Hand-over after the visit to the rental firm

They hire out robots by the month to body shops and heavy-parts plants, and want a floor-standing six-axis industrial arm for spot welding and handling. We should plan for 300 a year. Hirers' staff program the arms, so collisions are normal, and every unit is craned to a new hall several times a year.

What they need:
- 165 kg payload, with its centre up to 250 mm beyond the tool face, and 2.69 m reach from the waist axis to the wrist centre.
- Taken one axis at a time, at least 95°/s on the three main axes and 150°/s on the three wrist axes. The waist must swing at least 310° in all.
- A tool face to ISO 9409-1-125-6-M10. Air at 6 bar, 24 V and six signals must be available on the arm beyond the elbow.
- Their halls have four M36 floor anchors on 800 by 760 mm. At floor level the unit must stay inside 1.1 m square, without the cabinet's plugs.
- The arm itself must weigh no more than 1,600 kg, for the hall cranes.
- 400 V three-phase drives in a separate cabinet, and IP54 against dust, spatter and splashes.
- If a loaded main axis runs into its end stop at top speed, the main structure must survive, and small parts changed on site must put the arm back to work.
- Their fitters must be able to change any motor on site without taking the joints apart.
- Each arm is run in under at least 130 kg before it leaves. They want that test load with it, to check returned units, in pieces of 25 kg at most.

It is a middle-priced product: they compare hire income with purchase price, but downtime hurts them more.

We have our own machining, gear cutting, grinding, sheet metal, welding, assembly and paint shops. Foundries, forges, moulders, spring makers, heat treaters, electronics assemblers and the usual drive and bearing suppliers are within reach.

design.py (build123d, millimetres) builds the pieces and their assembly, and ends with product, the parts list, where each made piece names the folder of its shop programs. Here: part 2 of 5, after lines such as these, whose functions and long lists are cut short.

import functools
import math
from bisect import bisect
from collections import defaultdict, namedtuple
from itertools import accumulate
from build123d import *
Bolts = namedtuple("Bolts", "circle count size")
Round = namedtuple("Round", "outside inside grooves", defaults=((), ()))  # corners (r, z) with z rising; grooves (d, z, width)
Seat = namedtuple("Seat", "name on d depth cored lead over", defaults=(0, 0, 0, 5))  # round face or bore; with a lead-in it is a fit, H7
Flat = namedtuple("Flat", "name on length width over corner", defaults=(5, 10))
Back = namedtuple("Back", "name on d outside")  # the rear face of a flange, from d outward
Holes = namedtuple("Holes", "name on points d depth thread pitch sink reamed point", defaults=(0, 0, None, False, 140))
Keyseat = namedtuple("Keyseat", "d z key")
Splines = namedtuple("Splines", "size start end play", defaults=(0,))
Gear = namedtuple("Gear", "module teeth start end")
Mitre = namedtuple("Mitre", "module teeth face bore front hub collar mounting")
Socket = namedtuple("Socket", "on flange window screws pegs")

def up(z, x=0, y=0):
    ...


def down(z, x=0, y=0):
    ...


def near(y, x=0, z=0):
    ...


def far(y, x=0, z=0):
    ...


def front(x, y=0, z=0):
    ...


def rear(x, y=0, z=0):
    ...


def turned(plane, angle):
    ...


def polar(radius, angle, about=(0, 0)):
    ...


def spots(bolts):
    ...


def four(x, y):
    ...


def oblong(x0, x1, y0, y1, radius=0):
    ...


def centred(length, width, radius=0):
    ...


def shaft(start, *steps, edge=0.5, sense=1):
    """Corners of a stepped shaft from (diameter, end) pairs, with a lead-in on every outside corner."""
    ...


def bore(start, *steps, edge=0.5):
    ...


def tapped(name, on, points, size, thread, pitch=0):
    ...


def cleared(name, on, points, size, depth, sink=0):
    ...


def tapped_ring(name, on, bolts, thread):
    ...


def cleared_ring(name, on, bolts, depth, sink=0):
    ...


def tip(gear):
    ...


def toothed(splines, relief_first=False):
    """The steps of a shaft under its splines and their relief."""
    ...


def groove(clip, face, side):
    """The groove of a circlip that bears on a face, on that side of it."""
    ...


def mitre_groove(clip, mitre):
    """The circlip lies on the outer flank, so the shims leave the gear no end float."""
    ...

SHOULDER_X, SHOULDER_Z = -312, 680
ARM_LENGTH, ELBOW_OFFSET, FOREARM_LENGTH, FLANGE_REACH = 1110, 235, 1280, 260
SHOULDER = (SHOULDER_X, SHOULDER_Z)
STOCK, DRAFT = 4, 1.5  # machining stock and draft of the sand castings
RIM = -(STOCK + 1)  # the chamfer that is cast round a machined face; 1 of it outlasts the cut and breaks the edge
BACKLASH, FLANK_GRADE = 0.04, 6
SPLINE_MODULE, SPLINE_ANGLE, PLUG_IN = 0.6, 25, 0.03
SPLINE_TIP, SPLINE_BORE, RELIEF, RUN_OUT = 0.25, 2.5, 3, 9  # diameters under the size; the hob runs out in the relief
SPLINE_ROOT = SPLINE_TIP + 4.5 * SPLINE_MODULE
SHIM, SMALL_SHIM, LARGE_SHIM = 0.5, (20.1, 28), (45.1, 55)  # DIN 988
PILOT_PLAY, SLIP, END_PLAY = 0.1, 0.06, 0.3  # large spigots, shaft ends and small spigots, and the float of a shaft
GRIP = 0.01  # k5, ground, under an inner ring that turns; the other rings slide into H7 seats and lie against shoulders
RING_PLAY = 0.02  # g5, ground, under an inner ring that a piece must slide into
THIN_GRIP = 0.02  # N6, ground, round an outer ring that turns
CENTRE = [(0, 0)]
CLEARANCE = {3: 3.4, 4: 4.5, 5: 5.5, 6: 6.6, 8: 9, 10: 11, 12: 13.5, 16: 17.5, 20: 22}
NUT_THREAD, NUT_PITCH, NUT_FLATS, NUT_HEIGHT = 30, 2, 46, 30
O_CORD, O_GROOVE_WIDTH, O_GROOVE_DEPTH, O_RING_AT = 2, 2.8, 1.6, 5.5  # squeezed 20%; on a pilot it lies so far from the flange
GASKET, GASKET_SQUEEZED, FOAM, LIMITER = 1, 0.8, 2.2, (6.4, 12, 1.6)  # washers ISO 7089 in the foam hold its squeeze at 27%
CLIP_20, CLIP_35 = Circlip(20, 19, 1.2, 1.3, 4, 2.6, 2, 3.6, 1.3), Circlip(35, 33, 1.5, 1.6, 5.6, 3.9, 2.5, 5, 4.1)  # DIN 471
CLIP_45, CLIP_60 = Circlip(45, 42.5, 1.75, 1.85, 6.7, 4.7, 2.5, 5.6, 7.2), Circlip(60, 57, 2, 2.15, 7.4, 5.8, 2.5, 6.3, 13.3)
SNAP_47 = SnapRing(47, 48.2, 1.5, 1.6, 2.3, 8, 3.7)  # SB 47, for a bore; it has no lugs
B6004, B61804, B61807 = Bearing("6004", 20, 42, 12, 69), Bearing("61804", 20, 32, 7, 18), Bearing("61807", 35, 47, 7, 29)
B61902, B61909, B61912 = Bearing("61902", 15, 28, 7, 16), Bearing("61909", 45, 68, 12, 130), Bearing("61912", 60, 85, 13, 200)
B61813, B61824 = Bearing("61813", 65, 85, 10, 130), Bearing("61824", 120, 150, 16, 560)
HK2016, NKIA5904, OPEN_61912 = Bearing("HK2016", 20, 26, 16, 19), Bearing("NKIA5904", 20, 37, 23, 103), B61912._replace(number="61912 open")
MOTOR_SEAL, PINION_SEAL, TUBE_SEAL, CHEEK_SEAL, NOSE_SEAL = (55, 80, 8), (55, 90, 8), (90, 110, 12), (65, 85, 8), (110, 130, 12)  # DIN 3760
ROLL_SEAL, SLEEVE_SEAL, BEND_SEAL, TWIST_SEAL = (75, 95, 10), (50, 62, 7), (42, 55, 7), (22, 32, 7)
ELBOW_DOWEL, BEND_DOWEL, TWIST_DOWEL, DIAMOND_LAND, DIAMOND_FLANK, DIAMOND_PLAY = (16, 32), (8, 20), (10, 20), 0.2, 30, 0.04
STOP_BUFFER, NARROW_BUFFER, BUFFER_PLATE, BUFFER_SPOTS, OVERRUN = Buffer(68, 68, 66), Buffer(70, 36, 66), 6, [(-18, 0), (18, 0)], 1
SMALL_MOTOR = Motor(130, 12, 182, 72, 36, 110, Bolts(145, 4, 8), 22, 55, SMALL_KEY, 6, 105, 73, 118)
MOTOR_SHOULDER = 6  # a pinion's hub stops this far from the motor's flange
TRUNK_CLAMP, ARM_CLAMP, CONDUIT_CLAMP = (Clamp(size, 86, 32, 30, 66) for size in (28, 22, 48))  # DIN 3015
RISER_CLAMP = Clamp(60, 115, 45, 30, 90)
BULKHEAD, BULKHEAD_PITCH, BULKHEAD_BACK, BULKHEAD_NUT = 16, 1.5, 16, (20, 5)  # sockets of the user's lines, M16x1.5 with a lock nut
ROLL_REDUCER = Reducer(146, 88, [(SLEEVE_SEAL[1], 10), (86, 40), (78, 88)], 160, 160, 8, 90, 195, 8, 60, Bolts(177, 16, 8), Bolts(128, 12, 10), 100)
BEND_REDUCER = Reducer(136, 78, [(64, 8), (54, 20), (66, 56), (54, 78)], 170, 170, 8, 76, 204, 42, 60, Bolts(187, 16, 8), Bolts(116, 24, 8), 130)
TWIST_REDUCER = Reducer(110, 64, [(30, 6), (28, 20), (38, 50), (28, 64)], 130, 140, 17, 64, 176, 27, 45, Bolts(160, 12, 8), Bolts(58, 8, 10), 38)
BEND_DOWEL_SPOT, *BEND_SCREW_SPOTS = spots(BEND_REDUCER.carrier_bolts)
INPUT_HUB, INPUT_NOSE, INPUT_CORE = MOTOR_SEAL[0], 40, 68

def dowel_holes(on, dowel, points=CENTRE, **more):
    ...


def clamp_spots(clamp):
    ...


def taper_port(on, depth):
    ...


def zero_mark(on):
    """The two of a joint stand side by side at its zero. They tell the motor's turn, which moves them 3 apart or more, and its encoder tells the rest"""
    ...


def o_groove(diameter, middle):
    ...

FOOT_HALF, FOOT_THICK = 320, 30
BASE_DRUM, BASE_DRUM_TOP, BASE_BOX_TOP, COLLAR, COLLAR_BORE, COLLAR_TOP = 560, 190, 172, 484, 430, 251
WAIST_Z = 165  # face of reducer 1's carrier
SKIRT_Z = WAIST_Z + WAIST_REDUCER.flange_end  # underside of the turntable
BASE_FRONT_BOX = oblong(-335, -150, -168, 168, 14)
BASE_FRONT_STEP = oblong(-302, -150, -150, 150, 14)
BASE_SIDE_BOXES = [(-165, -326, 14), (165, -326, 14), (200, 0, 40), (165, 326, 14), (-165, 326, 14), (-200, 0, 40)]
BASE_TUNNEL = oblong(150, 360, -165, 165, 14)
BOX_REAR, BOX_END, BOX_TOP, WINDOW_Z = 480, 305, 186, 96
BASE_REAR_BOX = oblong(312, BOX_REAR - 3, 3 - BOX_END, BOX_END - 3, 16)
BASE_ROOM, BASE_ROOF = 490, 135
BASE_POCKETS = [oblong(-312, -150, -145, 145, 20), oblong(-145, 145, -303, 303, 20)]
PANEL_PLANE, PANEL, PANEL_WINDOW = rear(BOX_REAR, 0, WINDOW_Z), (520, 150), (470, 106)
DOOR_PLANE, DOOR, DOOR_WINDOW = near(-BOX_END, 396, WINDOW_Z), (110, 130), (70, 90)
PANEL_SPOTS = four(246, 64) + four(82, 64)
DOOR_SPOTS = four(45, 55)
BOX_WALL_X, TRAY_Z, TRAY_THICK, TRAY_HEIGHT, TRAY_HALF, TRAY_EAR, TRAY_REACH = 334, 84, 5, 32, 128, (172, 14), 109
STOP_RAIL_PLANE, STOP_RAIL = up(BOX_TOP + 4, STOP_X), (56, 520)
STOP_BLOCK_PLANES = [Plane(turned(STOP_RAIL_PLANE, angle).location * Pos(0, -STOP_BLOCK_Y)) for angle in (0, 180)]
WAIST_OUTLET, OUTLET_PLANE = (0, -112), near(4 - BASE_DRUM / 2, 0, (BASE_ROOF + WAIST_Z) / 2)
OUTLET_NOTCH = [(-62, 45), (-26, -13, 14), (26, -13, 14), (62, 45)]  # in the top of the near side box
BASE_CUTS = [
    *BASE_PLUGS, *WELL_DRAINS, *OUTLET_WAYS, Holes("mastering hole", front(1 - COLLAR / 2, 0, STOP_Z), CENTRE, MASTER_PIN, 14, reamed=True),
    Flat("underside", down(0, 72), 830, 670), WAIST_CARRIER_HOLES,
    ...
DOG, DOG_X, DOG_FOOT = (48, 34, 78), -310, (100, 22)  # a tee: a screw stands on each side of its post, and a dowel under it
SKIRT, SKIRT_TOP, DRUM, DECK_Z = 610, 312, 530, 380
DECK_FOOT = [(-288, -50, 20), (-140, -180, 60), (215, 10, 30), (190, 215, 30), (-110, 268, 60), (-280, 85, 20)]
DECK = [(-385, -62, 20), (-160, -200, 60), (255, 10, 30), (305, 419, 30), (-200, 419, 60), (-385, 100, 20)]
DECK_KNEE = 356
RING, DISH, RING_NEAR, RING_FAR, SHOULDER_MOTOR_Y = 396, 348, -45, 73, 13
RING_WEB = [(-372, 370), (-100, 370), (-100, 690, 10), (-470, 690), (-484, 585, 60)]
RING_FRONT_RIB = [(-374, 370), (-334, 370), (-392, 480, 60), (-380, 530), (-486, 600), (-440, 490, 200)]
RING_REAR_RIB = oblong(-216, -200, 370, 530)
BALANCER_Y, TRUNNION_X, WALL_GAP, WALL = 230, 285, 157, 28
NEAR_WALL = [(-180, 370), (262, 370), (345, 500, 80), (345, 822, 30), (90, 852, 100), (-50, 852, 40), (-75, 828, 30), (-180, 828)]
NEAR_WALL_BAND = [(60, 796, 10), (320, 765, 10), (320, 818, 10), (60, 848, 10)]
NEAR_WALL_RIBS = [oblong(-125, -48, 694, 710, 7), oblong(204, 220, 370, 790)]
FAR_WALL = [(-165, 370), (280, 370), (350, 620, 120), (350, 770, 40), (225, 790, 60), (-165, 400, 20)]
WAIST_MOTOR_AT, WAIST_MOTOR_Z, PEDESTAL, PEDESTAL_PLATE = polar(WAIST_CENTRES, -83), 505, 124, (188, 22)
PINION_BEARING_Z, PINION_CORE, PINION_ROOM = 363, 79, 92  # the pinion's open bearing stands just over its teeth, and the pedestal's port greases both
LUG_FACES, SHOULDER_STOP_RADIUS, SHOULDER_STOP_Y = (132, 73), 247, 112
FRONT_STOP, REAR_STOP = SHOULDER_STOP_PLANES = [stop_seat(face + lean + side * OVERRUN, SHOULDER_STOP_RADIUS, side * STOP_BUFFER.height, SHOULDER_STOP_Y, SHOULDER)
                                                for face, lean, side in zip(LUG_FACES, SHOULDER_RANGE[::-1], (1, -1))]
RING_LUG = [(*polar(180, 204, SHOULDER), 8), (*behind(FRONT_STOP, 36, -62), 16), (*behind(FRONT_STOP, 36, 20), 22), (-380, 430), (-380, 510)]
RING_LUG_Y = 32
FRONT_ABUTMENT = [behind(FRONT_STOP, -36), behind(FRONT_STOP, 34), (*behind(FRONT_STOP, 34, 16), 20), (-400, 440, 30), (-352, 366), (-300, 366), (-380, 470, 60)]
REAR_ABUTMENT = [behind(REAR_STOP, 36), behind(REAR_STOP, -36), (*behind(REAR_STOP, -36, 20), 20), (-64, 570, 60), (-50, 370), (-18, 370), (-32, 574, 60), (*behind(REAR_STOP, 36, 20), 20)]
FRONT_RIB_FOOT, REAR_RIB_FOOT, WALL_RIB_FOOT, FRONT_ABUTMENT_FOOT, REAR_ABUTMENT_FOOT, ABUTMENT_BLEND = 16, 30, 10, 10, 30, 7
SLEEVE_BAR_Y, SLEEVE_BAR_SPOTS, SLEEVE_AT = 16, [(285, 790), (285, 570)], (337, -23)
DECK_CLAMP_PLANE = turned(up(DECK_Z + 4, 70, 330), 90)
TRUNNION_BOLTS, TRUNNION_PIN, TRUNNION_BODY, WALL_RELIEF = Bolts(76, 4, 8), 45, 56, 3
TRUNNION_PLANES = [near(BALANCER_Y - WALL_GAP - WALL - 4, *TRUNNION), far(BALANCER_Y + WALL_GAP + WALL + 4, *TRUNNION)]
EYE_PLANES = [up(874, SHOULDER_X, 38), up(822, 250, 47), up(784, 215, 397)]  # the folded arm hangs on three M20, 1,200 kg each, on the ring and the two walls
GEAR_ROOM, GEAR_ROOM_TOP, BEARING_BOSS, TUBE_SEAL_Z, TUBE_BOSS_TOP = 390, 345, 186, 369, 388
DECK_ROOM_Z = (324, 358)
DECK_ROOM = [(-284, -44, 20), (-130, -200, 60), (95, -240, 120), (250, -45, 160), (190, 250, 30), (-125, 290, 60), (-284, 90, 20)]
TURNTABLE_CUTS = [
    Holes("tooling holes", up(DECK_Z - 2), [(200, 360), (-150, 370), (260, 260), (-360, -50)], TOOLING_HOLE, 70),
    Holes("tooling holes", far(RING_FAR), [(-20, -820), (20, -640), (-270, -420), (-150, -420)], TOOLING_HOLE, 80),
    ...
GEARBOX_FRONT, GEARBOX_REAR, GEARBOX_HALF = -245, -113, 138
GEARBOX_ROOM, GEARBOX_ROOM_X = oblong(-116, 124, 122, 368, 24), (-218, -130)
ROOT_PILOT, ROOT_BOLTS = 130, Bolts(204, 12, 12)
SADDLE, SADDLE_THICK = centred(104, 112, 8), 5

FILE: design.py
SADDLE_HOLES, RISER_COVER_HOLES = (cleared("screw holes", up(SADDLE_THICK), clamp_spots(kind), 8, SADDLE_THICK) for kind in (ARM_CLAMP, RISER_CLAMP))
USER_PLATE = oblong(-110, 45, -36, 36, 8)  # it covers the outrigger's clamp, and carries the air and signal sockets for the tool
USER_PLATE_HOLES = Holes("socket holes", up(SADDLE_THICK), [(-88, -17), (-88, 17)], BULKHEAD + 0.3, SADDLE_THICK)
# Every motor has a warning plate beside it, glued to a flat face of the casting; the last two serve the three wrist motors
WARNING_PLATE, WARNING_THICK = centred(40, 70, 4), 1
TURNTABLE_WARNINGS = [near(BALANCER_Y - WALL_GAP - WALL, 165, 590), near(RING_FAR - 40, -150, 475)]
ELBOW_WARNINGS = [near(GEARBOX_HALF, 126), rear(GEARBOX_REAR, -100, 320), rear(GEARBOX_REAR, 100, 320)]

# ---------------------------------------------------------------- forearm and its shafts (z from the wrist centre toward the elbow, x up)
ROLL_Z = 245  # face of reducer 4's carrier
BELL_Z, ROOT_Z, WRIST_MOTOR_Z = ROLL_Z + ROLL_REDUCER.flange_end, FOREARM_LENGTH + GEARBOX_FRONT, FOREARM_LENGTH + GEARBOX_REAR
TUBE, TUBE_BORE, ROOT_FLANGE, ROOT_FLANGE_THICK, ROOT_NECK = 140, 116, 232, 18, 180
BELL_ROWS = [(342, 240, -16), (354, 233, -15), (398, 188, -8), (436, 149, -1.5), (455, 141, 0), (480, 140, 0)]  # z, diameter, centre
FOREARM_BOSSES, FOREARM_BOSS_TOP = (562, 762), 86
ROOT_HOLES = cleared_ring("root holes", up(ROOT_Z), ROOT_BOLTS, ROOT_FLANGE_THICK + STOCK + 1)
ROOT_O_RING_Z, RETAINER, RETAINER_BOLTS = ROOT_Z + 4, (80, 118, 3), Bolts(102, 4, 5)
RETAINER_HOLES = cleared_ring("screw holes", up(RETAINER[2]), RETAINER_BOLTS, RETAINER[2])
PLUG_RECESSES = [Holes("plug recess", on, CENTRE, 12, 4) for on in (far(120, -16, 346), front(-136, 0, 346))]  # they give the threads a full wall on the bell's slope
FOREARM_PORTS = [taper_port(recess.on.offset(-5.5), depth) for recess, depth in zip(PLUG_RECESSES, (44, 58))]
ROLL_WALL_Z, ROLL_WALL_BORE = (354, 370), 87  # with the roll seal it closes the grease room of reducer 4
FOREARM_CUTS = [
    Seat("seal seat", down(ROLL_WALL_Z[0]), ROLL_SEAL[1], ROLL_SEAL[2], ROLL_WALL_BORE, 1, 1),
    Seat("bell face", down(BELL_Z), 290, cored=148), Seat("case pilot", down(BELL_Z), ROLL_REDUCER.body, 32, 148, 1, 0), tapped_ring("case threads", down(BELL_Z), ROLL_REDUCER.case_bolts, 20),
    Seat("root end", up(ROOT_Z + 8), 150, cored=74), Seat("bearing seat", up(ROOT_Z + 8), B61912.outside, B61912.width, 74, 1, 0),
    Seat("root spigot", up(ROOT_Z + 8), -(ROOT_PILOT - PILOT_PLAY), 8, ROOT_FLANGE + 6, 1, 0), ROOT_HOLES, Back("screw face", down(ROOT_Z - ROOT_FLANGE_THICK), ROOT_NECK + 4, ROOT_FLANGE + 6),
    *(tapped("dress thread", rear(FOREARM_BOSS_TOP, 0, z), CENTRE, 8, 14) for z in FOREARM_BOSSES),
    tapped_ring("retainer threads", up(ROOT_Z + 8), RETAINER_BOLTS, 11), *PLUG_RECESSES, *FOREARM_PORTS,
]
# Three spur pairs on 85 centres, stepped so that each pinion passes the wheels behind it
ROLL_PINION_TEETH, BEND_PINION_TEETH, TWIST_PINION_TEETH = Gear(2, 25, 68, 88), Gear(2, 31, 44, 64), Gear(2, 37, 20, 40)
ROLL_WHEEL_TEETH, BEND_WHEEL_TEETH, TWIST_WHEEL_TEETH = Gear(2, 60, 0, 18), Gear(2, 54, 0, 18), Gear(2, 48, 0, 18)
ROLL_WHEEL_Z, BEND_WHEEL_Z, TWIST_WHEEL_Z = (WRIST_MOTOR_Z - g.end + 1 for g in (ROLL_PINION_TEETH, BEND_PINION_TEETH, TWIST_PINION_TEETH))
PINION_HUB, PINION_GRIP = 38, SMALL_MOTOR.shaft_length + 1
ROLL_PINION, BEND_PINION = (Round(shaft(MOTOR_SHOULDER, (PINION_HUB, g.start), (tip(g), g.end)), bore(MOTOR_SHOULDER, (SMALL_MOTOR.shaft, PINION_GRIP), (29, g.end))) for g in (ROLL_PINION_TEETH, BEND_PINION_TEETH))
TWIST_PINION = Round(shaft(MOTOR_SHOULDER, (PINION_HUB, TWIST_PINION_TEETH.start), (tip(TWIST_PINION_TEETH), TWIST_PINION_TEETH.end), (PINION_HUB, PINION_GRIP)), bore(MOTOR_SHOULDER, (SMALL_MOTOR.shaft, PINION_GRIP)))
ROLL_WHEEL = Round(shaft(-37, (72, 0), (tip(ROLL_WHEEL_TEETH), 18)), bore(-37, (60.5, -6), (60 - SPLINE_BORE, 18)))
# One bearing holds the bend shaft both ways: its outer ring lies between a shoulder and a snap ring in the roll shaft, and the wheel's hub reaches through that ring
BEND_HUB = 5
BEND_BEARING_Z = BEND_WHEEL_Z - BEND_HUB - B61807.width
SNAP_GROOVE = groove(SNAP_47, BEND_WHEEL_Z - BEND_HUB, 1)
BEND_WHEEL = Round([(20, -BEND_HUB, -0.5), (20, 0, 1), *shaft(0, (tip(BEND_WHEEL_TEETH), 18))], bore(-BEND_HUB, (35 - SPLINE_BORE, 18)))
TWIST_WHEEL = Round(shaft(0, (tip(TWIST_WHEEL_TEETH), 18)), bore(0, (20 - SPLINE_BORE, 18)))
# At the motors' peak of 36 N m the flanks see 50 MPa in the twist wheel, and 35 at most elsewhere
ROLL_SHAFT_SPLINES = [Splines(60, 340, 362, PLUG_IN), Splines(60, ROLL_WHEEL_Z - 2, 1103)]
BEND_SHAFT_SPLINES = [Splines(35, 198, 220, PLUG_IN), Splines(35, BEND_WHEEL_Z - BEND_HUB - 0.2 + RUN_OUT, TWIST_WHEEL_Z - 1.4)]
TWIST_SHAFT_SPLINES = [Splines(20, 173, 192, PLUG_IN), Splines(20, TWIST_WHEEL_Z + RUN_OUT, FOREARM_LENGTH + GEARBOX_ROOM_X[1])]
NEEDLE_Z = 252  # a needle bearing in the bend shaft steadies the twist shaft, which runs to 2,320 rpm and would whirl only above 3,300
ROLL_SHAFT = Round(shaft(ROLL_SHAFT_SPLINES[0].start, *toothed(ROLL_SHAFT_SPLINES[0]), (65, ROOT_Z - 5), (60 + GRIP, ROLL_SHAFT_SPLINES[1].start - RUN_OUT), *toothed(ROLL_SHAFT_SPLINES[1], True)),
                   bore(ROLL_SHAFT_SPLINES[0].start, (45, BEND_BEARING_Z), (B61807.outside - THIN_GRIP, ROLL_SHAFT_SPLINES[1].end), edge=0.3), [groove(CLIP_60, ROLL_WHEEL_Z + 18, 1)])
BEND_SHAFT = Round(shaft(BEND_SHAFT_SPLINES[0].start, *toothed(BEND_SHAFT_SPLINES[0]), (38, BEND_BEARING_Z), (B61807.bore, BEND_SHAFT_SPLINES[1].start - RUN_OUT), *toothed(BEND_SHAFT_SPLINES[1], True)),
                   bore(BEND_SHAFT_SPLINES[0].start, (HK2016.outside - THIN_GRIP, NEEDLE_Z + HK2016.width), (24, BEND_SHAFT_SPLINES[1].end), edge=0.3), [groove(CLIP_35, BEND_WHEEL_Z + 18, 1)])
TWIST_SHAFT = Round(shaft(TWIST_SHAFT_SPLINES[0].start, *toothed(TWIST_SHAFT_SPLINES[0]), (HK2016.bore, NEEDLE_Z + HK2016.width + 3), (22, TWIST_WHEEL_Z), *toothed(TWIST_SHAFT_SPLINES[1], True),
                          (B61902.bore + GRIP, 1157), edge=0.3), (), [groove(CLIP_20, TWIST_WHEEL_Z + 18, 1)])

# ---------------------------------------------------------------- wrist gearing (z from the crossing of the axes)
LARGE_MITRE, SMALL_MITRE = Mitre(3, 28, 15, 45, 35, 58, 54, 64), Mitre(2.5, 22, 11, 20, 20, 30, 27, 44)
LARGE_MITRE_SPLINES, SMALL_MITRE_SPLINES = (Splines(m.bore, start, m.mounting - SHIM - RUN_OUT) for m, start in ((LARGE_MITRE, 31), (SMALL_MITRE, 17)))
BEND_SOCKET = Splines(35, 198, 222)
# The overhung small mitre gear runs in a needle bearing with a ball row for its thrust: 21 kN rated, under 0.76 kN and 2.5 at the motor's peak
TWIST_SEAL_Z, BEND_SEAL_Z = SMALL_MITRE.mounting + NKIA5904.width + 1, 209  # a lip seal on each spindle keeps the drum's grease from the long shafts, which pass no lip
BEND_SPINDLE = Round(shaft(LARGE_MITRE_SPLINES.start, *toothed(LARGE_MITRE_SPLINES), (45 + GRIP, 76), (51, 150), (45 + GRIP, 169), (BEND_SEAL[0], BEND_SOCKET.end)),
                     bore(LARGE_MITRE_SPLINES.start, (38.5, SMALL_MITRE.mounting), (NKIA5904.outside - THIN_GRIP, TWIST_SEAL_Z - 1), (TWIST_SEAL[1], TWIST_SEAL_Z + TWIST_SEAL[2]), (29, 139),
                          (B61804.outside - THIN_GRIP, 147), (BEND_SOCKET.size - SPLINE_BORE, BEND_SOCKET.end), edge=0.26),
                     [mitre_groove(CLIP_45, LARGE_MITRE), groove(CLIP_45, 162, 1)])
BEND_SOCKET_RELIEF = (36, BEND_SOCKET.start - 4, 4)  # room for the broach's chips
TWIST_SPINDLE_SPLINES = [SMALL_MITRE_SPLINES, Splines(20, 149 + RUN_OUT, 171)]
TWIST_SPINDLE = Round(shaft(SMALL_MITRE_SPLINES.start, *toothed(SMALL_MITRE_SPLINES), (NKIA5904.bore, TWIST_SEAL_Z - 1), (TWIST_SEAL[0], TWIST_SEAL_Z + 10), (24, 139), (B61804.bore, 149),
                            *toothed(TWIST_SPINDLE_SPLINES[1], True), edge=0.4), (), [mitre_groove(CLIP_20, SMALL_MITRE), groove(CLIP_20, 146, 1)])
COUPLING_Z = TWIST_SPINDLE_SPLINES[1].start - RUN_OUT
COUPLING_LENGTH = TWIST_SHAFT_SPLINES[0].end + RUN_OUT - COUPLING_Z - 0.5
COUPLING = Round(shaft(0, (25, COUPLING_LENGTH)), bore(0, (20 - SPLINE_BORE, COUPLING_LENGTH), edge=1))
DISTANCE_SLEEVE_Z, SLEEVE_PLAY = 162, 0.2
SLEEVE_LENGTH = ROLL_Z - DISTANCE_SLEEVE_Z - SLEEVE_PLAY
SLEEVE_O_RING_Z = SLEEVE_LENGTH - 12
DISTANCE_SLEEVE = Round(shaft(0, (B61909.outside - PILOT_PLAY, SLEEVE_LENGTH)), bore(0, (61, 40), (51, BEND_SEAL_Z - DISTANCE_SLEEVE_Z), (BEND_SEAL[1], SLEEVE_LENGTH)), [o_groove(B61909.outside, SLEEVE_O_RING_Z)])
CHEEK_NEAR, CHEEK_FLOOR, CHEEK_TOP, CROSS_X = 77, 89, 128, -120
CARTRIDGE_BOLTS, CARTRIDGE_FLANGE, CARTRIDGE_END = Bolts(78, 6, 5), 95, 97
CARTRIDGE = Round(shaft(SMALL_MITRE.mounting, (B61813.bore - RING_PLAY, CHEEK_FLOOR), (92, CARTRIDGE_FLANGE), (56, CARTRIDGE_END)),
                  bore(SMALL_MITRE.mounting, (B6004.outside, 56.1), (37, 84.9), (B6004.outside, CARTRIDGE_END)), [o_groove(B61813.bore, CHEEK_FLOOR - O_RING_AT)])
CARTRIDGE_HOLES = cleared_ring("screw holes", up(CARTRIDGE_FLANGE), CARTRIDGE_BOLTS, 7)
CHEEK_WHEEL_TEETH, CHEEK_PINION_TEETH = Gear(2, 68, 7, 25), Gear(2, 52, 7, 25)
CHEEK_WHEEL, CHEEK_PINION = (Round(shaft(0, (30, g.start), (tip(g), g.end)), bore(0, (20 - SPLINE_BORE, g.end))) for g in (CHEEK_WHEEL_TEETH, CHEEK_PINION_TEETH))
CROSS_SPINDLE_SPLINES = [SMALL_MITRE_SPLINES, Splines(20, CARTRIDGE_END + RUN_OUT, 126)]
CROSS_SPINDLE = Round(shaft(SMALL_MITRE_SPLINES.start, *toothed(SMALL_MITRE_SPLINES), (20 + GRIP, CARTRIDGE_END), *toothed(CROSS_SPINDLE_SPLINES[1], True)), (),
                      [mitre_groove(CLIP_20, SMALL_MITRE), groove(CLIP_20, 122, 1)])

# ---------------------------------------------------------------- wrist housing and swing body (origin at the wrist centre, axis 5 along y)
WRIST_DRUM, DRUM_NEAR, DRUM_FAR, NECK, NECK_FLANGE, NECK_FLANGE_X = 148, -63, 74, 102, 168, (226, ROLL_Z + 6)
BEND_Y = -58  # face of reducer 5's carrier
NECK_HOLES = cleared_ring("carrier holes", rear(ROLL_Z), ROLL_REDUCER.carrier_bolts, 24)
# Grease goes in at the forearm's bell, through reducer 4 and out at the rim of this flange
ROLL_OUTLET, ROLL_INNER_O_RING = 45, 76
WRIST_PORTS = [*(taper_port(on, 16) for on in (up(WRIST_DRUM / 2), down(-WRIST_DRUM / 2))), taper_port(far(NECK_FLANGE / 2, ROLL_Z - 9.5), NECK_FLANGE / 2 - ROLL_OUTLET)]
WRIST_CUTS = [
    Seat("flange face", rear(NECK_FLANGE_X[1]), NECK_FLANGE + 8, cored=60), Seat("carrier pilot", rear(NECK_FLANGE_X[1]), ROLL_REDUCER.carrier, 6, 60, 1, 0),
    Seat("spindle bore", rear(ROLL_Z), B61909.outside, ROLL_Z - LARGE_MITRE.mounting, 62, 1, 0), NECK_HOLES, Back("screw face", front(NECK_FLANGE_X[0]), NECK + 6, NECK_FLANGE + 6),
    Seat("near face", near(DRUM_NEAR), WRIST_DRUM + 8, cored=96), Seat("carrier pilot", near(DRUM_NEAR), BEND_REDUCER.carrier, BEND_Y - DRUM_NEAR, 96, 0.5, 0),
    tapped("carrier threads", near(BEND_Y), BEND_SCREW_SPOTS, BEND_REDUCER.carrier_bolts.size, 14), dowel_holes(near(BEND_Y), BEND_DOWEL, [BEND_DOWEL_SPOT]),
    Seat("far face", far(DRUM_FAR), WRIST_DRUM + 8, cored=74), Seat("bearing and seal seat", far(DRUM_FAR), B61813.outside, 20, 74, 1, 0),
    *WRIST_PORTS, Holes("grease way", rear(ROLL_Z, ROLL_OUTLET), CENTRE, 5, 13), zero_mark(up(NECK_FLANGE / 2, ROLL_Z + 2)), zero_mark(up(WRIST_DRUM / 2, 0, DRUM_FAR - 4)),
]
SWING_RING, SWING_RING_Y, COVER_BOLTS, COVER_LUG = 228, (-130, -66), Bolts(224, 12, 6), 22
SIDE_PLATE, SIDE_PLATE_Y = [(0, -108), (0, 108), (-125, 92, 60), (-172, 45, 20), (-172, -45, 20), (-125, -92, 60)], -98
SIDE_RIB, SIDE_RIB_HEIGHT = oblong(-142, -128, -70, 70, 6), 6
TWIST_X = -232  # face of reducer 6's carrier
NOSE_X = TWIST_X + TWIST_REDUCER.flange_end
# distance from axis 5, half width, half height, fullness
NOSE_ROWS = [(78, 84, 14, 5), (90, 86, 35, 5), (110, 88, 58, 4), (135, 91, 82, 3), (160, 93, 92, 2.2), (175, 93, 93, 2), (-NOSE_X + STOCK, 93, 93, 2)]
CHEEK_RADII, CHEEK_WALL = (86, 70), 13
CHEEK_SPOTS = [*(polar(79.5, a) for a in (-90, -45, 0, 45, 90)), *(polar(63.5, a, (CROSS_X, 0)) for a in (100, 145, 215, 260)), (-66, 71), (-66, -71)]
# The cheek's room has a port at each end. The nose's grease leaves through reducer 6 and the tool flange, the drum's through reducer 5 and its cover
SWING_PORTS = [taper_port(rear(CHEEK_RADII[0], 101), 18), taper_port(front(CROSS_X - CHEEK_RADII[1], 112), 18), taper_port(down(-92, -160), 62)]
BEND_COVER_PORT = taper_port(rear(94, 0, 25.5), 14)
SWING_CUTS = [
    Holes("tooling holes", near(SIDE_PLATE_Y), [(-104, 82), (-104, -82)], 6.6, 36),
    Seat("cover face", near(SWING_RING_Y[0]), 256, cored=194), Seat("room for the flange", near(SWING_RING_Y[0]), BEND_REDUCER.flange + 2, 25, 194, 0.5, 0),
    Seat("flange seat", near(BEND_Y - BEND_REDUCER.flange_start), BEND_REDUCER.flange + 2, cored=160), Seat("case pilot", near(BEND_Y - BEND_REDUCER.flange_start), BEND_REDUCER.front, 35, 160, 1, 0),
    tapped_ring("case threads", near(BEND_Y - BEND_REDUCER.flange_start), BEND_REDUCER.case_bolts, 19), tapped_ring("cover threads", near(SWING_RING_Y[0]), COVER_BOLTS, 14),
    Flat("cheek face", far(CHEEK_TOP, -52), 290, 184), tapped("cheek cover threads", far(CHEEK_TOP), CHEEK_SPOTS, 5, 14),
    *(cut for x, depth in ((0, 13), (CROSS_X, 80)) for cut in (Seat("cartridge face", far(CHEEK_FLOOR, x), 98, cored=56), Seat("cartridge bore", far(CHEEK_FLOOR, x), B61813.bore, depth, 56, 1, 0),
                                                             tapped_ring("cartridge threads", far(CHEEK_FLOOR, x), CARTRIDGE_BOLTS, 7.5)._replace(depth=9))),
    Seat("nose face", front(NOSE_X), 192, cored=68), Seat("case pilot", front(NOSE_X), TWIST_REDUCER.body, 21, 68, 1, 0), tapped_ring("case threads", front(NOSE_X), TWIST_REDUCER.case_bolts, 15),
    *SWING_PORTS, zero_mark(up(CHEEK_RADII[0], 0, CHEEK_NEAR + 6)),
]
BEND_COVER = Round([(103 - PILOT_PLAY / 2, -3, -0.5), (103 - PILOT_PLAY / 2, 0), (120, 0, -0.5), (120, 9, 2), (113, 9), (112, 20, 4), (95, 20), (93, 38, 7)], [(99, -3, -0.5), (99, 12), (83, 12, -0.5), (83, 30, 4), (0, 30)])
BEND_COVER_HOLES = Holes("screw holes", up(20), spots(COVER_BOLTS), CLEARANCE[6], 21, sink=(18, 12))
BEND_GASKET, BEND_GASKET_HOLES = (240, 206.5), cleared_ring("screw holes", up(GASKET), COVER_BOLTS, GASKET)
CHEEK_COVER_THICK, CHEEK_COVER_INSET = 4, 0.5
CHEEK_COVER_HOLES = cleared("screw holes", up(CHEEK_COVER_THICK), CHEEK_SPOTS, 5, CHEEK_COVER_THICK + 1)
# Steel, and bare under the heads of the twelve screws, which bear with 430 MPa and hold reducer 6 to 3,400 N m by friction
NOSE_RING = Round(shaft(0, (186, 26), (145, 43), edge=1), bore(0, (TWIST_REDUCER.flange + 1, 17), (TWIST_REDUCER.front, 43)))
NOSE_RING_HOLES = cleared_ring("screw holes", up(26), TWIST_REDUCER.case_bolts, 10)
NOSE_MARK, FLANGE_MARK = zero_mark(far(72.5, 0, 37)), zero_mark(rear(73, 0, 7))
# Tool flange ISO 9409-1-125-6-M10: spigot 160 h8, bore 80 H7, dowel hole 10 H7
FLANGE_THICK, TOOL_SPOTS, DOWEL_SPOT = FLANGE_REACH + TWIST_X, [polar(62.5, 30 + 60 * k) for k in range(6)], [(62.5, 0)]
FLANGE_RECESS = 8
TOOL_FLANGE = Round(shaft(-5, (30 - SLIP, 0), (146, 14), (160, FLANGE_THICK)), [(0, FLANGE_THICK - FLANGE_RECESS), (40, FLANGE_THICK - FLANGE_RECESS), (40, FLANGE_THICK, -1)])
FLANGE_HOLES = cleared_ring("carrier holes", up(FLANGE_THICK - FLANGE_RECESS), TWIST_REDUCER.carrier_bolts, 21, 11)
FLANGE_PORT = taper_port(up(FLANGE_THICK - FLANGE_RECESS), 26)
TWIST_DOWEL_SPOT = (-45, 0)  # the screws' friction holds 1,325 N m; the rest of the peak torque puts 3.9 kN, or 250 MPa, on the diamond pin's land
FLANGE_CUTS = [FLANGE_HOLES, FLANGE_PORT, dowel_holes(down(0), TWIST_DOWEL, [TWIST_DOWEL_SPOT]), tapped("tool threads", up(FLANGE_THICK), TOOL_SPOTS, 10, 18), Holes("dowel hole", up(FLANGE_THICK), DOWEL_SPOT, 10, 12, reamed=True)]

# ---------------------------------------------------------------- run-in load (z out of the tool flange)
LOAD_FOOT, LOAD_FOOT_THICK, LOAD_FOOT_VENT = 160, 15, 30
LOAD_FOOT_HOLES = cleared("screw holes", up(LOAD_FOOT_THICK), TOOL_SPOTS, 10, LOAD_FOOT_THICK + 1)
LOAD_FOOT_CUTS = [LOAD_FOOT_HOLES, Holes("dowel hole", up(LOAD_FOOT_THICK), DOWEL_SPOT, 10, LOAD_FOOT_THICK + 1, reamed=True)]
LOAD_TUBE, LOAD_TUBE_WALL, LOAD_TUBE_CORNER, LOAD_OUT, LOAD_ASIDE, LOAD_OVERHANG = 80, 6, 10, 200, 175, 50
DISC, DISC_BORE, DISC_THICK, DISCS_A_SIDE, STACK_Y = 290, 41, 25, 5, 105
STACK_END = STACK_Y + DISCS_A_SIDE * DISC_THICK
LOAD_BAR = Round(shaft(-STACK_END - 38, (NUT_THREAD, 6 - STACK_END), (40, -STACK_Y), (55, STACK_Y), (40, STACK_END - 6), (NUT_THREAD, STACK_END + 38), edge=1.5))
LOAD_BAR_THREADS = [(side * (STACK_END + 38), side * STACK_END) for side in (-1, 1)]
LOAD_BAR_HOLES = [Seat("bar hole", on, 55.1, LOAD_TUBE_WALL + 1, over=0) for on in (near(-LOAD_TUBE / 2, 0, LOAD_OVERHANG), far(LOAD_TUBE / 2, 0, LOAD_OVERHANG))]
NUT_WASHER = (31, 56, 4)  # ISO 7089

# ---------------------------------------------------------------- connector panel, battery door and encoder board
SHEET = 4
PANEL_EDGE = 0.5  # chamfer on the outer face
# Heavy-duty housings: size 24B with pins for the motors, size 10B with sockets for the encoders. Neither hood fits the other, and each has room for its levers
POWER_SOCKET, SIGNAL_SOCKET = SOCKETS = Socket(up(SHEET, 150), 140, 108, four(65, 16), 36), Socket(turned(up(SHEET, -195), 90), 93, 60, four(41.5, 16), 16)
SOCKET_WIDTH, SOCKET_HEIGHT, SOCKET_WINDOW_WIDTH, MODULE_PITCH = 43, 29, 35, 14.7
# Each pair of modules has four contacts of 40 A for a large motor, and eight of 16 A for a small motor and both their brakes
HEAVY_CONTACTS = [[((2 * k - 2.5) * MODULE_PITCH + u, v) for u in (-3.5, 3.5) for v in (-7, 7)] for k in range(3)]
LIGHT_CONTACTS = [[((2 * k - 1.5) * MODULE_PITCH + u, v) for u in (3, -3) for v in (-10.5, 10.5, -3.5, 3.5)] for k in range(3)]
SIGNAL_CONTACTS = [(7 * (k - 2.5), v) for k in range(6) for v in (-7, 0, 7)]
BOARD, BOARD_THICK, BOARD_AT, BOARD_SCREWS, STANDOFF, STANDOFF_FLATS = (150, 84), 1.6, (-75, 0), four(69, 36), 12, 5.5
BATTERY_BOX, BATTERY_SCREWS, CELL = (48, 58, 17), [(0, -35), (0, 35)], (14.5, 50.5)
INSERT_DEPTH = 16
SOCKET_WINDOWS = [[(*tuple(s.on.from_local_coords((u, v)))[:2], r) for u, v, r in centred(s.window, SOCKET_WINDOW_WIDTH, 3)] for s in SOCKETS]
USER_HOLES = Holes("socket holes", up(SHEET), [(36, -22), (36, 22)], BULKHEAD + 0.3, SHEET)
PANEL_HOLES, DOOR_HOLES = (cleared("screw holes", up(SHEET), points, 6, SHEET) for points in (PANEL_SPOTS, DOOR_SPOTS))
STANDOFF_HOLES = cleared("standoff holes", up(SHEET), [(BOARD_AT[0] + u, BOARD_AT[1] + v) for u, v in BOARD_SCREWS], 3, SHEET)
SOCKET_THREADS = tapped("socket threads", up(SHEET), [tuple(s.on.from_local_coords(p))[:2] for s in SOCKETS for p in s.screws], 4, SHEET + 2)
PANEL_CUTS = [PANEL_HOLES, STANDOFF_HOLES, USER_HOLES, SOCKET_THREADS]
PANEL_FOAM_HOLES, DOOR_FOAM_HOLES = (holes._replace(d=LIMITER[1]) for holes in (PANEL_HOLES, DOOR_HOLES))
BATTERY_HOLES = cleared("screw holes", up(3), BATTERY_SCREWS, 3, 3)
BATTERY_THREADS = tapped("holder threads", up(SHEET), BATTERY_SCREWS, 3, SHEET + 2)
BOARD_HOLES = Holes("screw holes", up(BOARD_THICK), BOARD_SCREWS, 3.2, BOARD_THICK)


# ================================================================ sketches and features
def contour(corners, closed=True):
    """The way round an outline, as points (x, y, radius); a radius, positive to the left, is that of the arc which ends there."""
    way = []
    for k, corner in enumerate(corners):
        size = corner[2] if len(corner) > 2 and (closed or 0 < k < len(corners) - 1) else 0
        if not size:
            way.append((corner[0], corner[1], 0))
            continue
        here = Vector(*corner[:2])
        back, on = ((Vector(*corners[(k + step) % len(corners)][:2]) - here).normalized() for step in (-1, 1))
        leg = -size if size < 0 else size / math.tan(math.radians(back.get_angle(on)) / 2)
        a, b = here + back * leg, here + on * leg
        way += [(a.X, a.Y, 0), (b.X, b.Y, math.copysign(max(size, 0), on.cross(back).Z))]
    return way


def outline(corners):
    way = contour(corners)
    with BuildSketch() as sketch:
        with BuildLine():
            for a, b in zip(way, way[1:] + way[:1]):
                if b[2]:
                    RadiusArc(a[:2], b[:2], -b[2])
                elif math.dist(a[:2], b[:2]) > 1e-6:
                    Line(a[:2], b[:2])
        make_face()
    return sketch.sketch


def disc(diameter, hole=0):
    with BuildSketch() as sketch:
        Circle(diameter / 2)
        if hole:
            Circle(hole / 2, mode=Mode.SUBTRACT)
    return sketch.sketch


def slot(length, width, angle=0):
    with BuildSketch() as sketch:
        SlotOverall(length, width, rotation=angle)
    return sketch.sketch


def half_section(shape):
    """The sketch that a round piece is revolved from."""
    start, end = ([] if shape.inside and shape.inside[k][0] else [(0, shape.outside[k][1])] for k in (0, -1))
    return Plane.XZ * outline([*shape.outside, *end, *shape.inside[::-1], *start])


def spun(on, corners):
    """A body of revolution about the normal of a plane, from corners (r, z)."""
    with BuildPart() as solid:
        revolve(Plane.XZ * outline(corners))
    return on * solid.part


def ease(face, size):
    """Rounds the edges of a face, or chamfers them if the size is negative."""
    if size > 0:
        fillet(face.edges(), size)
    elif size < 0:
        chamfer(face.edges(), -size)


def pad(on, sketch, height, edge=0):
    """A drafted boss or pocket that rises from a plane (sinks, if negative), with its far edge eased."""
    with BuildPart() as solid:
        extrude(sketch, abs(height), dir=(0, 0, 1), taper=DRAFT)
        ease(solid.faces().sort_by(Axis.Z)[-1], edge)
    return on * (solid.part if height > 0 else solid.part.mirror(Plane.XY))

def boss(on, diameter, height, edge=0):
    """A round pad."""
    return spun(on, [(0, 0), (diameter / 2, 0), (diameter / 2 - abs(height) * math.tan(math.radians(DRAFT)), height, edge), (0, height)])


def slab(on, sketch, height, edge=0):
    """A wall, rib or room that is formed by a core, and so needs no draft."""
    with BuildPart() as solid:
        extrude(sketch, height, dir=(0, 0, 1))
        if edge:
            fillet(solid.faces().filter_by(Plane.XY).edges(), edge)
    return on * solid.part


def faced_slab(face, sketch, depth, edge=0):
    """A slab that lies so deep under a machined face, with its stock and its rim."""
    with BuildPart() as solid:
        extrude(sketch, depth + STOCK, dir=(0, 0, 1))
        ease(solid.faces().sort_by(Axis.Z)[0], edge)
        ease(solid.faces().sort_by(Axis.Z)[-1], RIM)
    return face.offset(-depth) * solid.part


def blend(part, radius):
    """Fillets the corner between the last feature and the body."""
    fillet(part.edges(Select.NEW), radius)


def blend_foot(part, radius):
    """Fillets the corner between the last feature and the floor that it stands on."""
    fillet(part.edges(Select.NEW).group_by(Axis.Z)[0], radius)


def rooted(wall, floor, within, radius):
    """A wall with the fillet at its root on a plane; the fillet runs out at an outline."""
    with BuildPart() as solid:
        add([wall, slab(floor.offset(-20), disc(1500), 20)])
        fillet(solid.faces().sort_by(SortBy.AREA)[-2].inner_wires()[0].edges(), radius)
        extrude(floor * outline(within), 2 * radius, dir=floor.z_dir, mode=Mode.INTERSECT)
        add(wall)
    return solid.part


def drill_point(diameter, angle):
    return diameter / 2 * math.tan(math.radians(90 - angle / 2))


def cutter(cut):
    """The solids that a machined feature takes away."""
    if isinstance(cut, Flat):
        return [slab(cut.on, outline(centred(cut.length, cut.width, cut.corner)), cut.over)]
    if isinstance(cut, Back):
        return [slab(cut.on, disc(cut.outside, cut.d), 2 * STOCK)]
    if isinstance(cut, Keyseat):
        return [slab(rear(cut.d / 2 - cut.key.shaft_depth, 0, cut.z), slot(cut.key.length, cut.key.width, 90), cut.key.shaft_depth)]
    r = abs(cut.d) / 2
    if isinstance(cut, Seat):  # a negative diameter is a spigot, cleared out to "cored"
        rest, mouth = (0, r + cut.lead) if cut.d > 0 else (cut.cored / 2, r - cut.lead)
        return [spun(cut.on, [(rest, -cut.depth), (r, -cut.depth), (r, -cut.lead), (mouth, 0), (mouth, cut.over), (rest, cut.over)])]
    core = r - cut.pitch / 2
    wall = [(core, -cut.depth), (core, -cut.thread), (r, -cut.thread)] if cut.thread else [(r, -cut.depth)]
    mouth = [(r, -cut.sink[1]), (cut.sink[0] / 2, -cut.sink[1]), (cut.sink[0] / 2, 1)] if cut.sink else [(r, 1)]
    hole = spun(Plane.XY, [(0, -cut.depth - drill_point(2 * core, cut.point)), *wall, *mouth, (0, 1)])
    return [cut.on.location * Pos(*p) * hole for p in cut.points]


def machine(*cuts):
    """Cuts faces and seats, then all holes, from the piece that is being built."""
    for holes in (False, True):
        if solids := [solid for cut in cuts if isinstance(cut, Holes) == holes for solid in cutter(cut)]:
            add(solids, mode=Mode.SUBTRACT)


def involute(pitch, angle, gap, radius, side):
    """A point on one flank of a gap about +x, which is so wide on the pitch radius."""
    pressure = math.radians(angle)
    roll = [math.tan(a) - a for a in (math.acos(min(pitch * math.cos(pressure) / radius, 1)), pressure)]
    return polar(radius, side * math.degrees(gap / (2 * pitch) + roll[0] - roll[1]))


def tooth_gap(module, teeth):
    """One gap between 20 degree involute teeth, about +x."""
    pitch = module * teeth / 2
    base, root, top = pitch * math.cos(math.radians(20)), pitch - 1.25 * module, pitch + 1.1 * module
    flank = functools.partial(involute, pitch, 20, math.pi * module / 2 + BACKLASH)
    start = max(base, root)
    with BuildSketch() as sketch:
        with BuildLine():
            for side in (1, -1):
                Spline(*(flank(start + (top - start) * share, side) for share in (0, 0.1, 0.3, 0.6, 1)))
                if start > root:
                    Line(flank(root, side), flank(start, side))
            Line(flank(root, 1), flank(root, -1))
            Polyline(flank(top, 1), (top + module, 0), flank(top, -1))
        make_face()
    return sketch.sketch


def spline_teeth(size):
    return round((size - SPLINE_TIP) / SPLINE_MODULE) - 2


def spline_shift(size):
    return ((size - SPLINE_TIP) / SPLINE_MODULE - 2 - spline_teeth(size)) / 2


def spline_flanks(size, inner, outer, play=0):
    """Round a splined shaft, each flank as three points between two diameters."""
    teeth, radii = spline_teeth(size), (inner / 2, (inner + outer) / 4, outer / 2)
    gap = SPLINE_MODULE * (math.pi / 2 - 2 * spline_shift(size) * math.tan(math.radians(SPLINE_ANGLE))) + play
    return [[Vector(involute(SPLINE_MODULE * teeth / 2, SPLINE_ANGLE, gap, r, side)).rotate(Axis.Z, (k + 0.5) * 360 / teeth) for r in radii[::side]] for k in range(teeth) for side in (-1, 1)]


@functools.cache
def spline_section(size, inner, outer, play=0):
    teeth, flanks = spline_teeth(size), spline_flanks(size, inner, outer, play)
    with BuildSketch() as sketch:
        with BuildLine() as rim:
            for flank, following in zip(flanks, flanks[1:3]):
                ThreePointArc(*flank)
                Line(flank[-1], following[0])
            add([edge.rotate(Axis.Z, k * 360 / teeth) for edge in rim.edges() for k in range(1, teeth)])
        make_face()
    return sketch.sketch


def cut_splines(splines):
    size, start, end, play = splines
    gaps = disc(size + 2) - spline_section(size, size - SPLINE_ROOT, size, play)
    extrude(up(start) * gaps, end - start, dir=(0, 0, 1), mode=Mode.SUBTRACT)


def cut_hub_splines(size, start, end):
    extrude(up(start) * spline_section(size, size - SPLINE_ROOT, size), end - start, dir=(0, 0, 1), mode=Mode.SUBTRACT)


def cut_teeth(gear):
    gap = slab(up(gear.start), tooth_gap(gear.module, gear.teeth), gear.end - gear.start)
    add([Rot(0, 0, (k + 0.5) * 360 / gear.teeth) * gap for k in range(gear.teeth)], mode=Mode.SUBTRACT)


def cut_keyway(diameter, key, start, end):
    extrude(up(start) * outline(oblong(0, diameter / 2 + key.hub_depth, -key.width / 2, key.width / 2)), end - start, dir=(0, 0, 1), mode=Mode.SUBTRACT)


def cut_o_groove(on, diameter):
    extrude(on * disc(diameter + O_GROOVE_WIDTH, diameter - O_GROOVE_WIDTH), -O_GROOVE_DEPTH, mode=Mode.SUBTRACT)


def cut_groove(diameter, z, width):
    extrude(up(z) * disc(diameter + 8, diameter), width, mode=Mode.SUBTRACT)


# ================================================================ lofted bodies
def section(x, y0, y1, z0, z1, n, mid, slope, count=28):
    """The outline across X at x: y0 to y1 wide at height mid, z0 to z1 high, as full as n (above, below), with draft."""
    y, half, edges = (y0 + y1) / 2, (y1 - y0) / 2, []
    for high, power in zip((z1 - mid, z0 - mid), n):
        lean = min(slope * abs(high), 0.6 * half)
        turns = [k * math.pi / 400 for k in range(401)]
        rise = [abs(math.sin(t)) ** (2 / power) if 0 < k < 400 else 0 for k, t in enumerate(turns)]
        fine = [Vector(x, y + (half - lean * r) * math.copysign(abs(math.cos(t)) ** (2 / power), math.cos(t)), mid + high * r) for t, r in zip(turns, rise)]
        run = [0, *accumulate((b - a).length for a, b in zip(fine, fine[1:]))]
        stops = [(bisect(run, s := run[-1] * k / count) - 1, s) for k in (1 / 3, *range(1, count), count - 1 / 3)]
        poles = [fine[0], *(fine[i] + (fine[i + 1] - fine[i]) * ((s - run[i]) / (run[i + 1] - run[i])) for i, s in stops), fine[-1]]
        edges.append(Edge.make_bspline(poles, [0] * 3 + list(range(count + 1)) + [count] * 3, 3))
    return Wire(edges)


def barrel(row, depth):
    """Rows that close an end as a barrel about z."""
    x, y0, y1, z0, z1, above, below, mid = row
    y, rows = (y0 + y1) / 2, []
    for f in (0.12, 0.2, 0.3, 0.4, 0.5, 0.6, 0.7, 0.8, 0.87, 0.93, 0.97, 0.99, 1):
        fz = 1 - (1 - f) ** 4 * 1.3
        rows.append((x + depth * (1 - math.sqrt(1 - f * f)), y + (y0 - y) * f, y + (y1 - y) * f, mid + (z0 - mid) * fz, mid + (z1 - mid) * fz, above, below, mid))
    return rows


def even(rows, count):
    """Rows at even steps, on curves that pass through the given ones and never overshoot them."""
    steps = [math.hypot(b[0] - a[0], max(abs(v - u) for u, v in zip(a[1:5], b[1:5]))) for a, b in zip(rows, rows[1:])]
    rates = [[(v - u) / h for u, v in zip(a, b)] for a, b, h in zip(rows, rows[1:], steps)]
    slopes = [rates[0], *([2 * p * q / (p + q) if p * q > 0 else 0 for p, q in zip(a, b)] for a, b in zip(rates, rates[1:])), rates[-1]]
    out = []
    for i in range(count):
        s, k = i * sum(steps) / (count - 1), 0
        while k < len(steps) - 1 and s > steps[k]:
            s, k = s - steps[k], k + 1
        t, h = s / steps[k], steps[k]
        out.append([(1 + 2 * t) * (1 - t) ** 2 * a + t * (1 - t) ** 2 * h * p + t * t * (3 - 2 * t) * b + t * t * (t - 1) * h * q for a, b, p, q in zip(rows[k], rows[k + 1], slopes[k], slopes[k + 1])])
    return out


def sections(at, rows, count):
    """Sections for a loft along the X of a plane, through rows (x, y0, y1, z0, z1, fullness above, fullness below, parting)."""
    rows = even(rows, count)
    pairs = [(rows[max(k - 1, 0)], rows[min(k + 1, count - 1)]) for k in range(count)]
    steep = [min(math.hypot(1, max(abs(b[1] - a[1]), abs(b[2] - a[2])) / (b[0] - a[0])), 4) for a, b in pairs]
    return [at * section(*r[:5], r[5:7], r[7], math.tan(math.radians(DRAFT)) * s) for r, s in zip(rows, steep)]


# ================================================================ castings: the skin with its stock, the cored rooms, then the machining
@functools.cache
def base_skin():
    bottom = up(-STOCK)
    with BuildPart() as skin:
        add(boss(bottom, BASE_DRUM, BASE_DRUM_TOP + STOCK, 8))
        add(boss(up(BASE_DRUM_TOP - 2), COLLAR, COLLAR_TOP - BASE_DRUM_TOP + 2, 4))
        blend(skin, 10)
        for corners, top in ((BASE_FRONT_BOX, BASE_BOX_TOP), (BASE_FRONT_STEP, BOX_TOP + 8), (BASE_SIDE_BOXES, BASE_BOX_TOP + 4), (BASE_TUNNEL, BASE_BOX_TOP), (BASE_REAR_BOX, BOX_TOP)):
            add(pad(bottom, outline(corners), top + STOCK, 6))
        add(pad(bottom, outline(centred(2 * FOOT_HALF, 2 * FOOT_HALF, 12)), FOOT_THICK + 2 + STOCK, 3))
        add(pad(STOP_RAIL_PLANE.offset(-8), outline(centred(*STOP_RAIL, 8)), 8 + STOCK, RIM))
        for on, size in ((PANEL_PLANE, PANEL), (DOOR_PLANE, DOOR)):
            add(faced_slab(on, outline(centred(*size, 8)), 12))
        extrude(OUTLET_PLANE * outline(OUTLET_NOTCH), 60, dir=OUTLET_PLANE.z_dir, mode=Mode.SUBTRACT)
        add(boss(up(COLLAR_TOP + 1), COLLAR_BORE, WAIST_Z + 6 - COLLAR_TOP, 5), mode=Mode.SUBTRACT)
    return skin.part


def base_rooms():
    with BuildPart() as rooms:
        add(boss(up(-10), BASE_ROOM, BASE_ROOF + 10, 10))
        add([pad(up(-10), outline(corners), BASE_ROOF - 4, 10) for corners in BASE_POCKETS])
        add(slab(up(14), outline(oblong(200, 360, -142, 142, 12)), BASE_ROOF - 18, 8))
        add(slab(up(16), outline(oblong(BOX_WALL_X, BOX_REAR - 20, 20 - BOX_END, BOX_END - 20, 12)), 150, 8))
        for on, size in ((PANEL_PLANE, PANEL_WINDOW), (DOOR_PLANE, DOOR_WINDOW)):
            add(slab(on.offset(5), outline(centred(*size, 10)), -35))
        add(spun(up(BASE_ROOF), [(0, -5), (60, -5), (60, 0), (42, 0, 15), (42, 45), (0, 45)]))
        add([slab(on.offset(-38), outline(oblong(-30, 30, -44, 16, 8)), 30) for on in STOP_BLOCK_PLANES], mode=Mode.SUBTRACT)  # they keep the threads blind
    return rooms.part


def make_base():
    with BuildPart() as base:
        add(base_skin())
        add(base_rooms(), mode=Mode.SUBTRACT)
        machine(*BASE_CUTS)
    return base.part


@functools.cache
def turntable_skin():
    wall_y, deck_top = BALANCER_Y - WALL_GAP - WALL, up(DECK_Z - 2)
    with BuildPart() as skin:
        add(spun(Plane.XY, [(0, SKIRT_Z - STOCK), (SKIRT / 2, SKIRT_Z - STOCK, RIM), (SKIRT / 2 - 1, SKIRT_TOP, 9), (DRUM / 2, SKIRT_TOP, 10), (DRUM / 2 - 2, DECK_Z, 6), (0, DECK_Z)]))
        loft([up(SKIRT_Z + 6) * outline(DECK_FOOT), up(DECK_KNEE) * outline(DECK)], ruled=True)
        extrude(up(DECK_KNEE) * outline(DECK), DECK_Z - 2 - DECK_KNEE, dir=(0, 0, 1))
        add(faced_slab(down(SKIRT_Z, DOG_X), outline(centred(DOG[0] + 10, DOG_FOOT[0] + 6, 10)), 62))
        add(pad(DECK_CLAMP_PLANE.offset(-8), outline(centred(94, 38, 6)), 8))
        # pedestal of the waist motor
        neck = WAIST_MOTOR_Z - PEDESTAL_PLATE[1] - DECK_Z
        add(spun(up(DECK_Z, *WAIST_MOTOR_AT), [(0, -2), (PEDESTAL / 2 + 14, -2), (PEDESTAL / 2, 2, 10), (PEDESTAL / 2, neck - 2, 10), (PEDESTAL / 2 + 14, neck + 2), (0, neck + 2)]))
        add(faced_slab(up(WAIST_MOTOR_Z, *WAIST_MOTOR_AT), outline(centred(PEDESTAL_PLATE[0], PEDESTAL_PLATE[0], 20)), PEDESTAL_PLATE[1], 3))
        # shoulder ring, with its web, ribs and stop lug
        depth = RING_FAR - RING_NEAR
        add(spun(near(RING_FAR, *SHOULDER), [(0, 0), (RING / 2 + 3, 0, 4), (RING / 2, depth, 9), (0, depth)]))
        add(slab(near(RING_FAR - 6), outline(RING_WEB), 34, 5))
        add(rooted(slab(near(RING_FAR - 3), outline(RING_FRONT_RIB), depth - 14, 6), deck_top, DECK, FRONT_RIB_FOOT))
        add(slab(near(RING_FAR - 12), outline(RING_REAR_RIB), depth - 28, 6))
        blend_foot(skin, REAR_RIB_FOOT)
        add(slab(near(RING_FAR - 1), outline(RING_LUG), RING_FAR - 1 - RING_LUG_Y, 5))
        add(boss(near(RING_NEAR - 1, *SHOULDER), DISH, RING_NEAR - 1 - SHOULDER_MOTOR_Y + STOCK, 10), mode=Mode.SUBTRACT)
        # the two walls that carry the balancer
        add(slab(near(wall_y + WALL - WALL_RELIEF), outline(NEAR_WALL), WALL - WALL_RELIEF, 7))
        add(slab(near(wall_y + 12), outline(NEAR_WALL_BAND), 34, 6))
        add([slab(near(wall_y + 10), outline(rib), 28, 5) for rib in NEAR_WALL_RIBS])
        blend_foot(skin, WALL_RIB_FOOT)
        add(slab(near(BALANCER_Y + WALL_GAP + WALL), outline(FAR_WALL), WALL - WALL_RELIEF, 9))
        for on in TRUNNION_PLANES:
            add(faced_slab(on, disc(106), 10))
        front_abutment, rear_abutment = (slab(near(SHOULDER_STOP_Y + STOP_BUFFER.width / 2), outline(corners), 86) for corners in (FRONT_ABUTMENT, REAR_ABUTMENT))
        add(rooted(front_abutment, deck_top, DECK, FRONT_ABUTMENT_FOOT))
        add(rear_abutment)
        blend_foot(skin, REAR_ABUTMENT_FOOT)
        wall_face = skin.faces().sort_by_distance((0, wall_y + WALL, SHOULDER_Z))[0]
        fillet(wall_face.edges().sort_by_distance(REAR_STOP.origin)[:3], ABUTMENT_BLEND)
        add(boss(up(DECK_Z - 10), TUBE_SEAL[1] + 24, TUBE_BOSS_TOP - DECK_Z + 10, 3))
        add(slab(EYE_PLANES[2].offset(-52), disc(42), 52 + STOCK, 3))
        for x, z in SLEEVE_BAR_SPOTS:
            add(boss(near(wall_y + 5, x, z), 36, wall_y + 5 - SLEEVE_BAR_Y + STOCK))
    return skin.part


def turntable_rooms():
    with BuildPart() as rooms:
        add(slab(up(SKIRT_Z - 16), disc(GEAR_ROOM), DECK_ROOM_Z[0] - SKIRT_Z + 32, 6))
        add(slab(up(DECK_ROOM_Z[0]), outline(DECK_ROOM), DECK_ROOM_Z[1] - DECK_ROOM_Z[0], 10))
        add(slab(up(GEAR_ROOM_TOP), disc(BEARING_BOSS), 30, 3), mode=Mode.SUBTRACT)
        add(slab(up(SKIRT_Z), disc(98), TUBE_BOSS_TOP - SKIRT_Z + 10))
        neck, room = PINION_CORE / 2, PINION_ROOM / 2  # the cone between them leads the bearing in
        add(spun(up(0, *WAIST_MOTOR_AT), [(0, SKIRT_Z + 11), (neck, SKIRT_Z + 11), (neck, PINION_BEARING_Z + 10), (room, PINION_BEARING_Z + 24), (room, WAIST_MOTOR_Z - 38),
                                          (neck, WAIST_MOTOR_Z - 28), (neck, WAIST_MOTOR_Z + 10), (0, WAIST_MOTOR_Z + 10)]))
        add(slab(near(RING_FAR + 5, *SHOULDER), disc(INPUT_CORE), 80))
    return rooms.part


def make_turntable():
    with BuildPart() as turntable:
        add(turntable_skin())
        add(turntable_rooms(), mode=Mode.SUBTRACT)
        machine(*TURNTABLE_CUTS)
    return turntable.part


ARM_LOFT_PLANE = Plane((0, 0, 0), (0, 0, 1), (0, 1, 0))
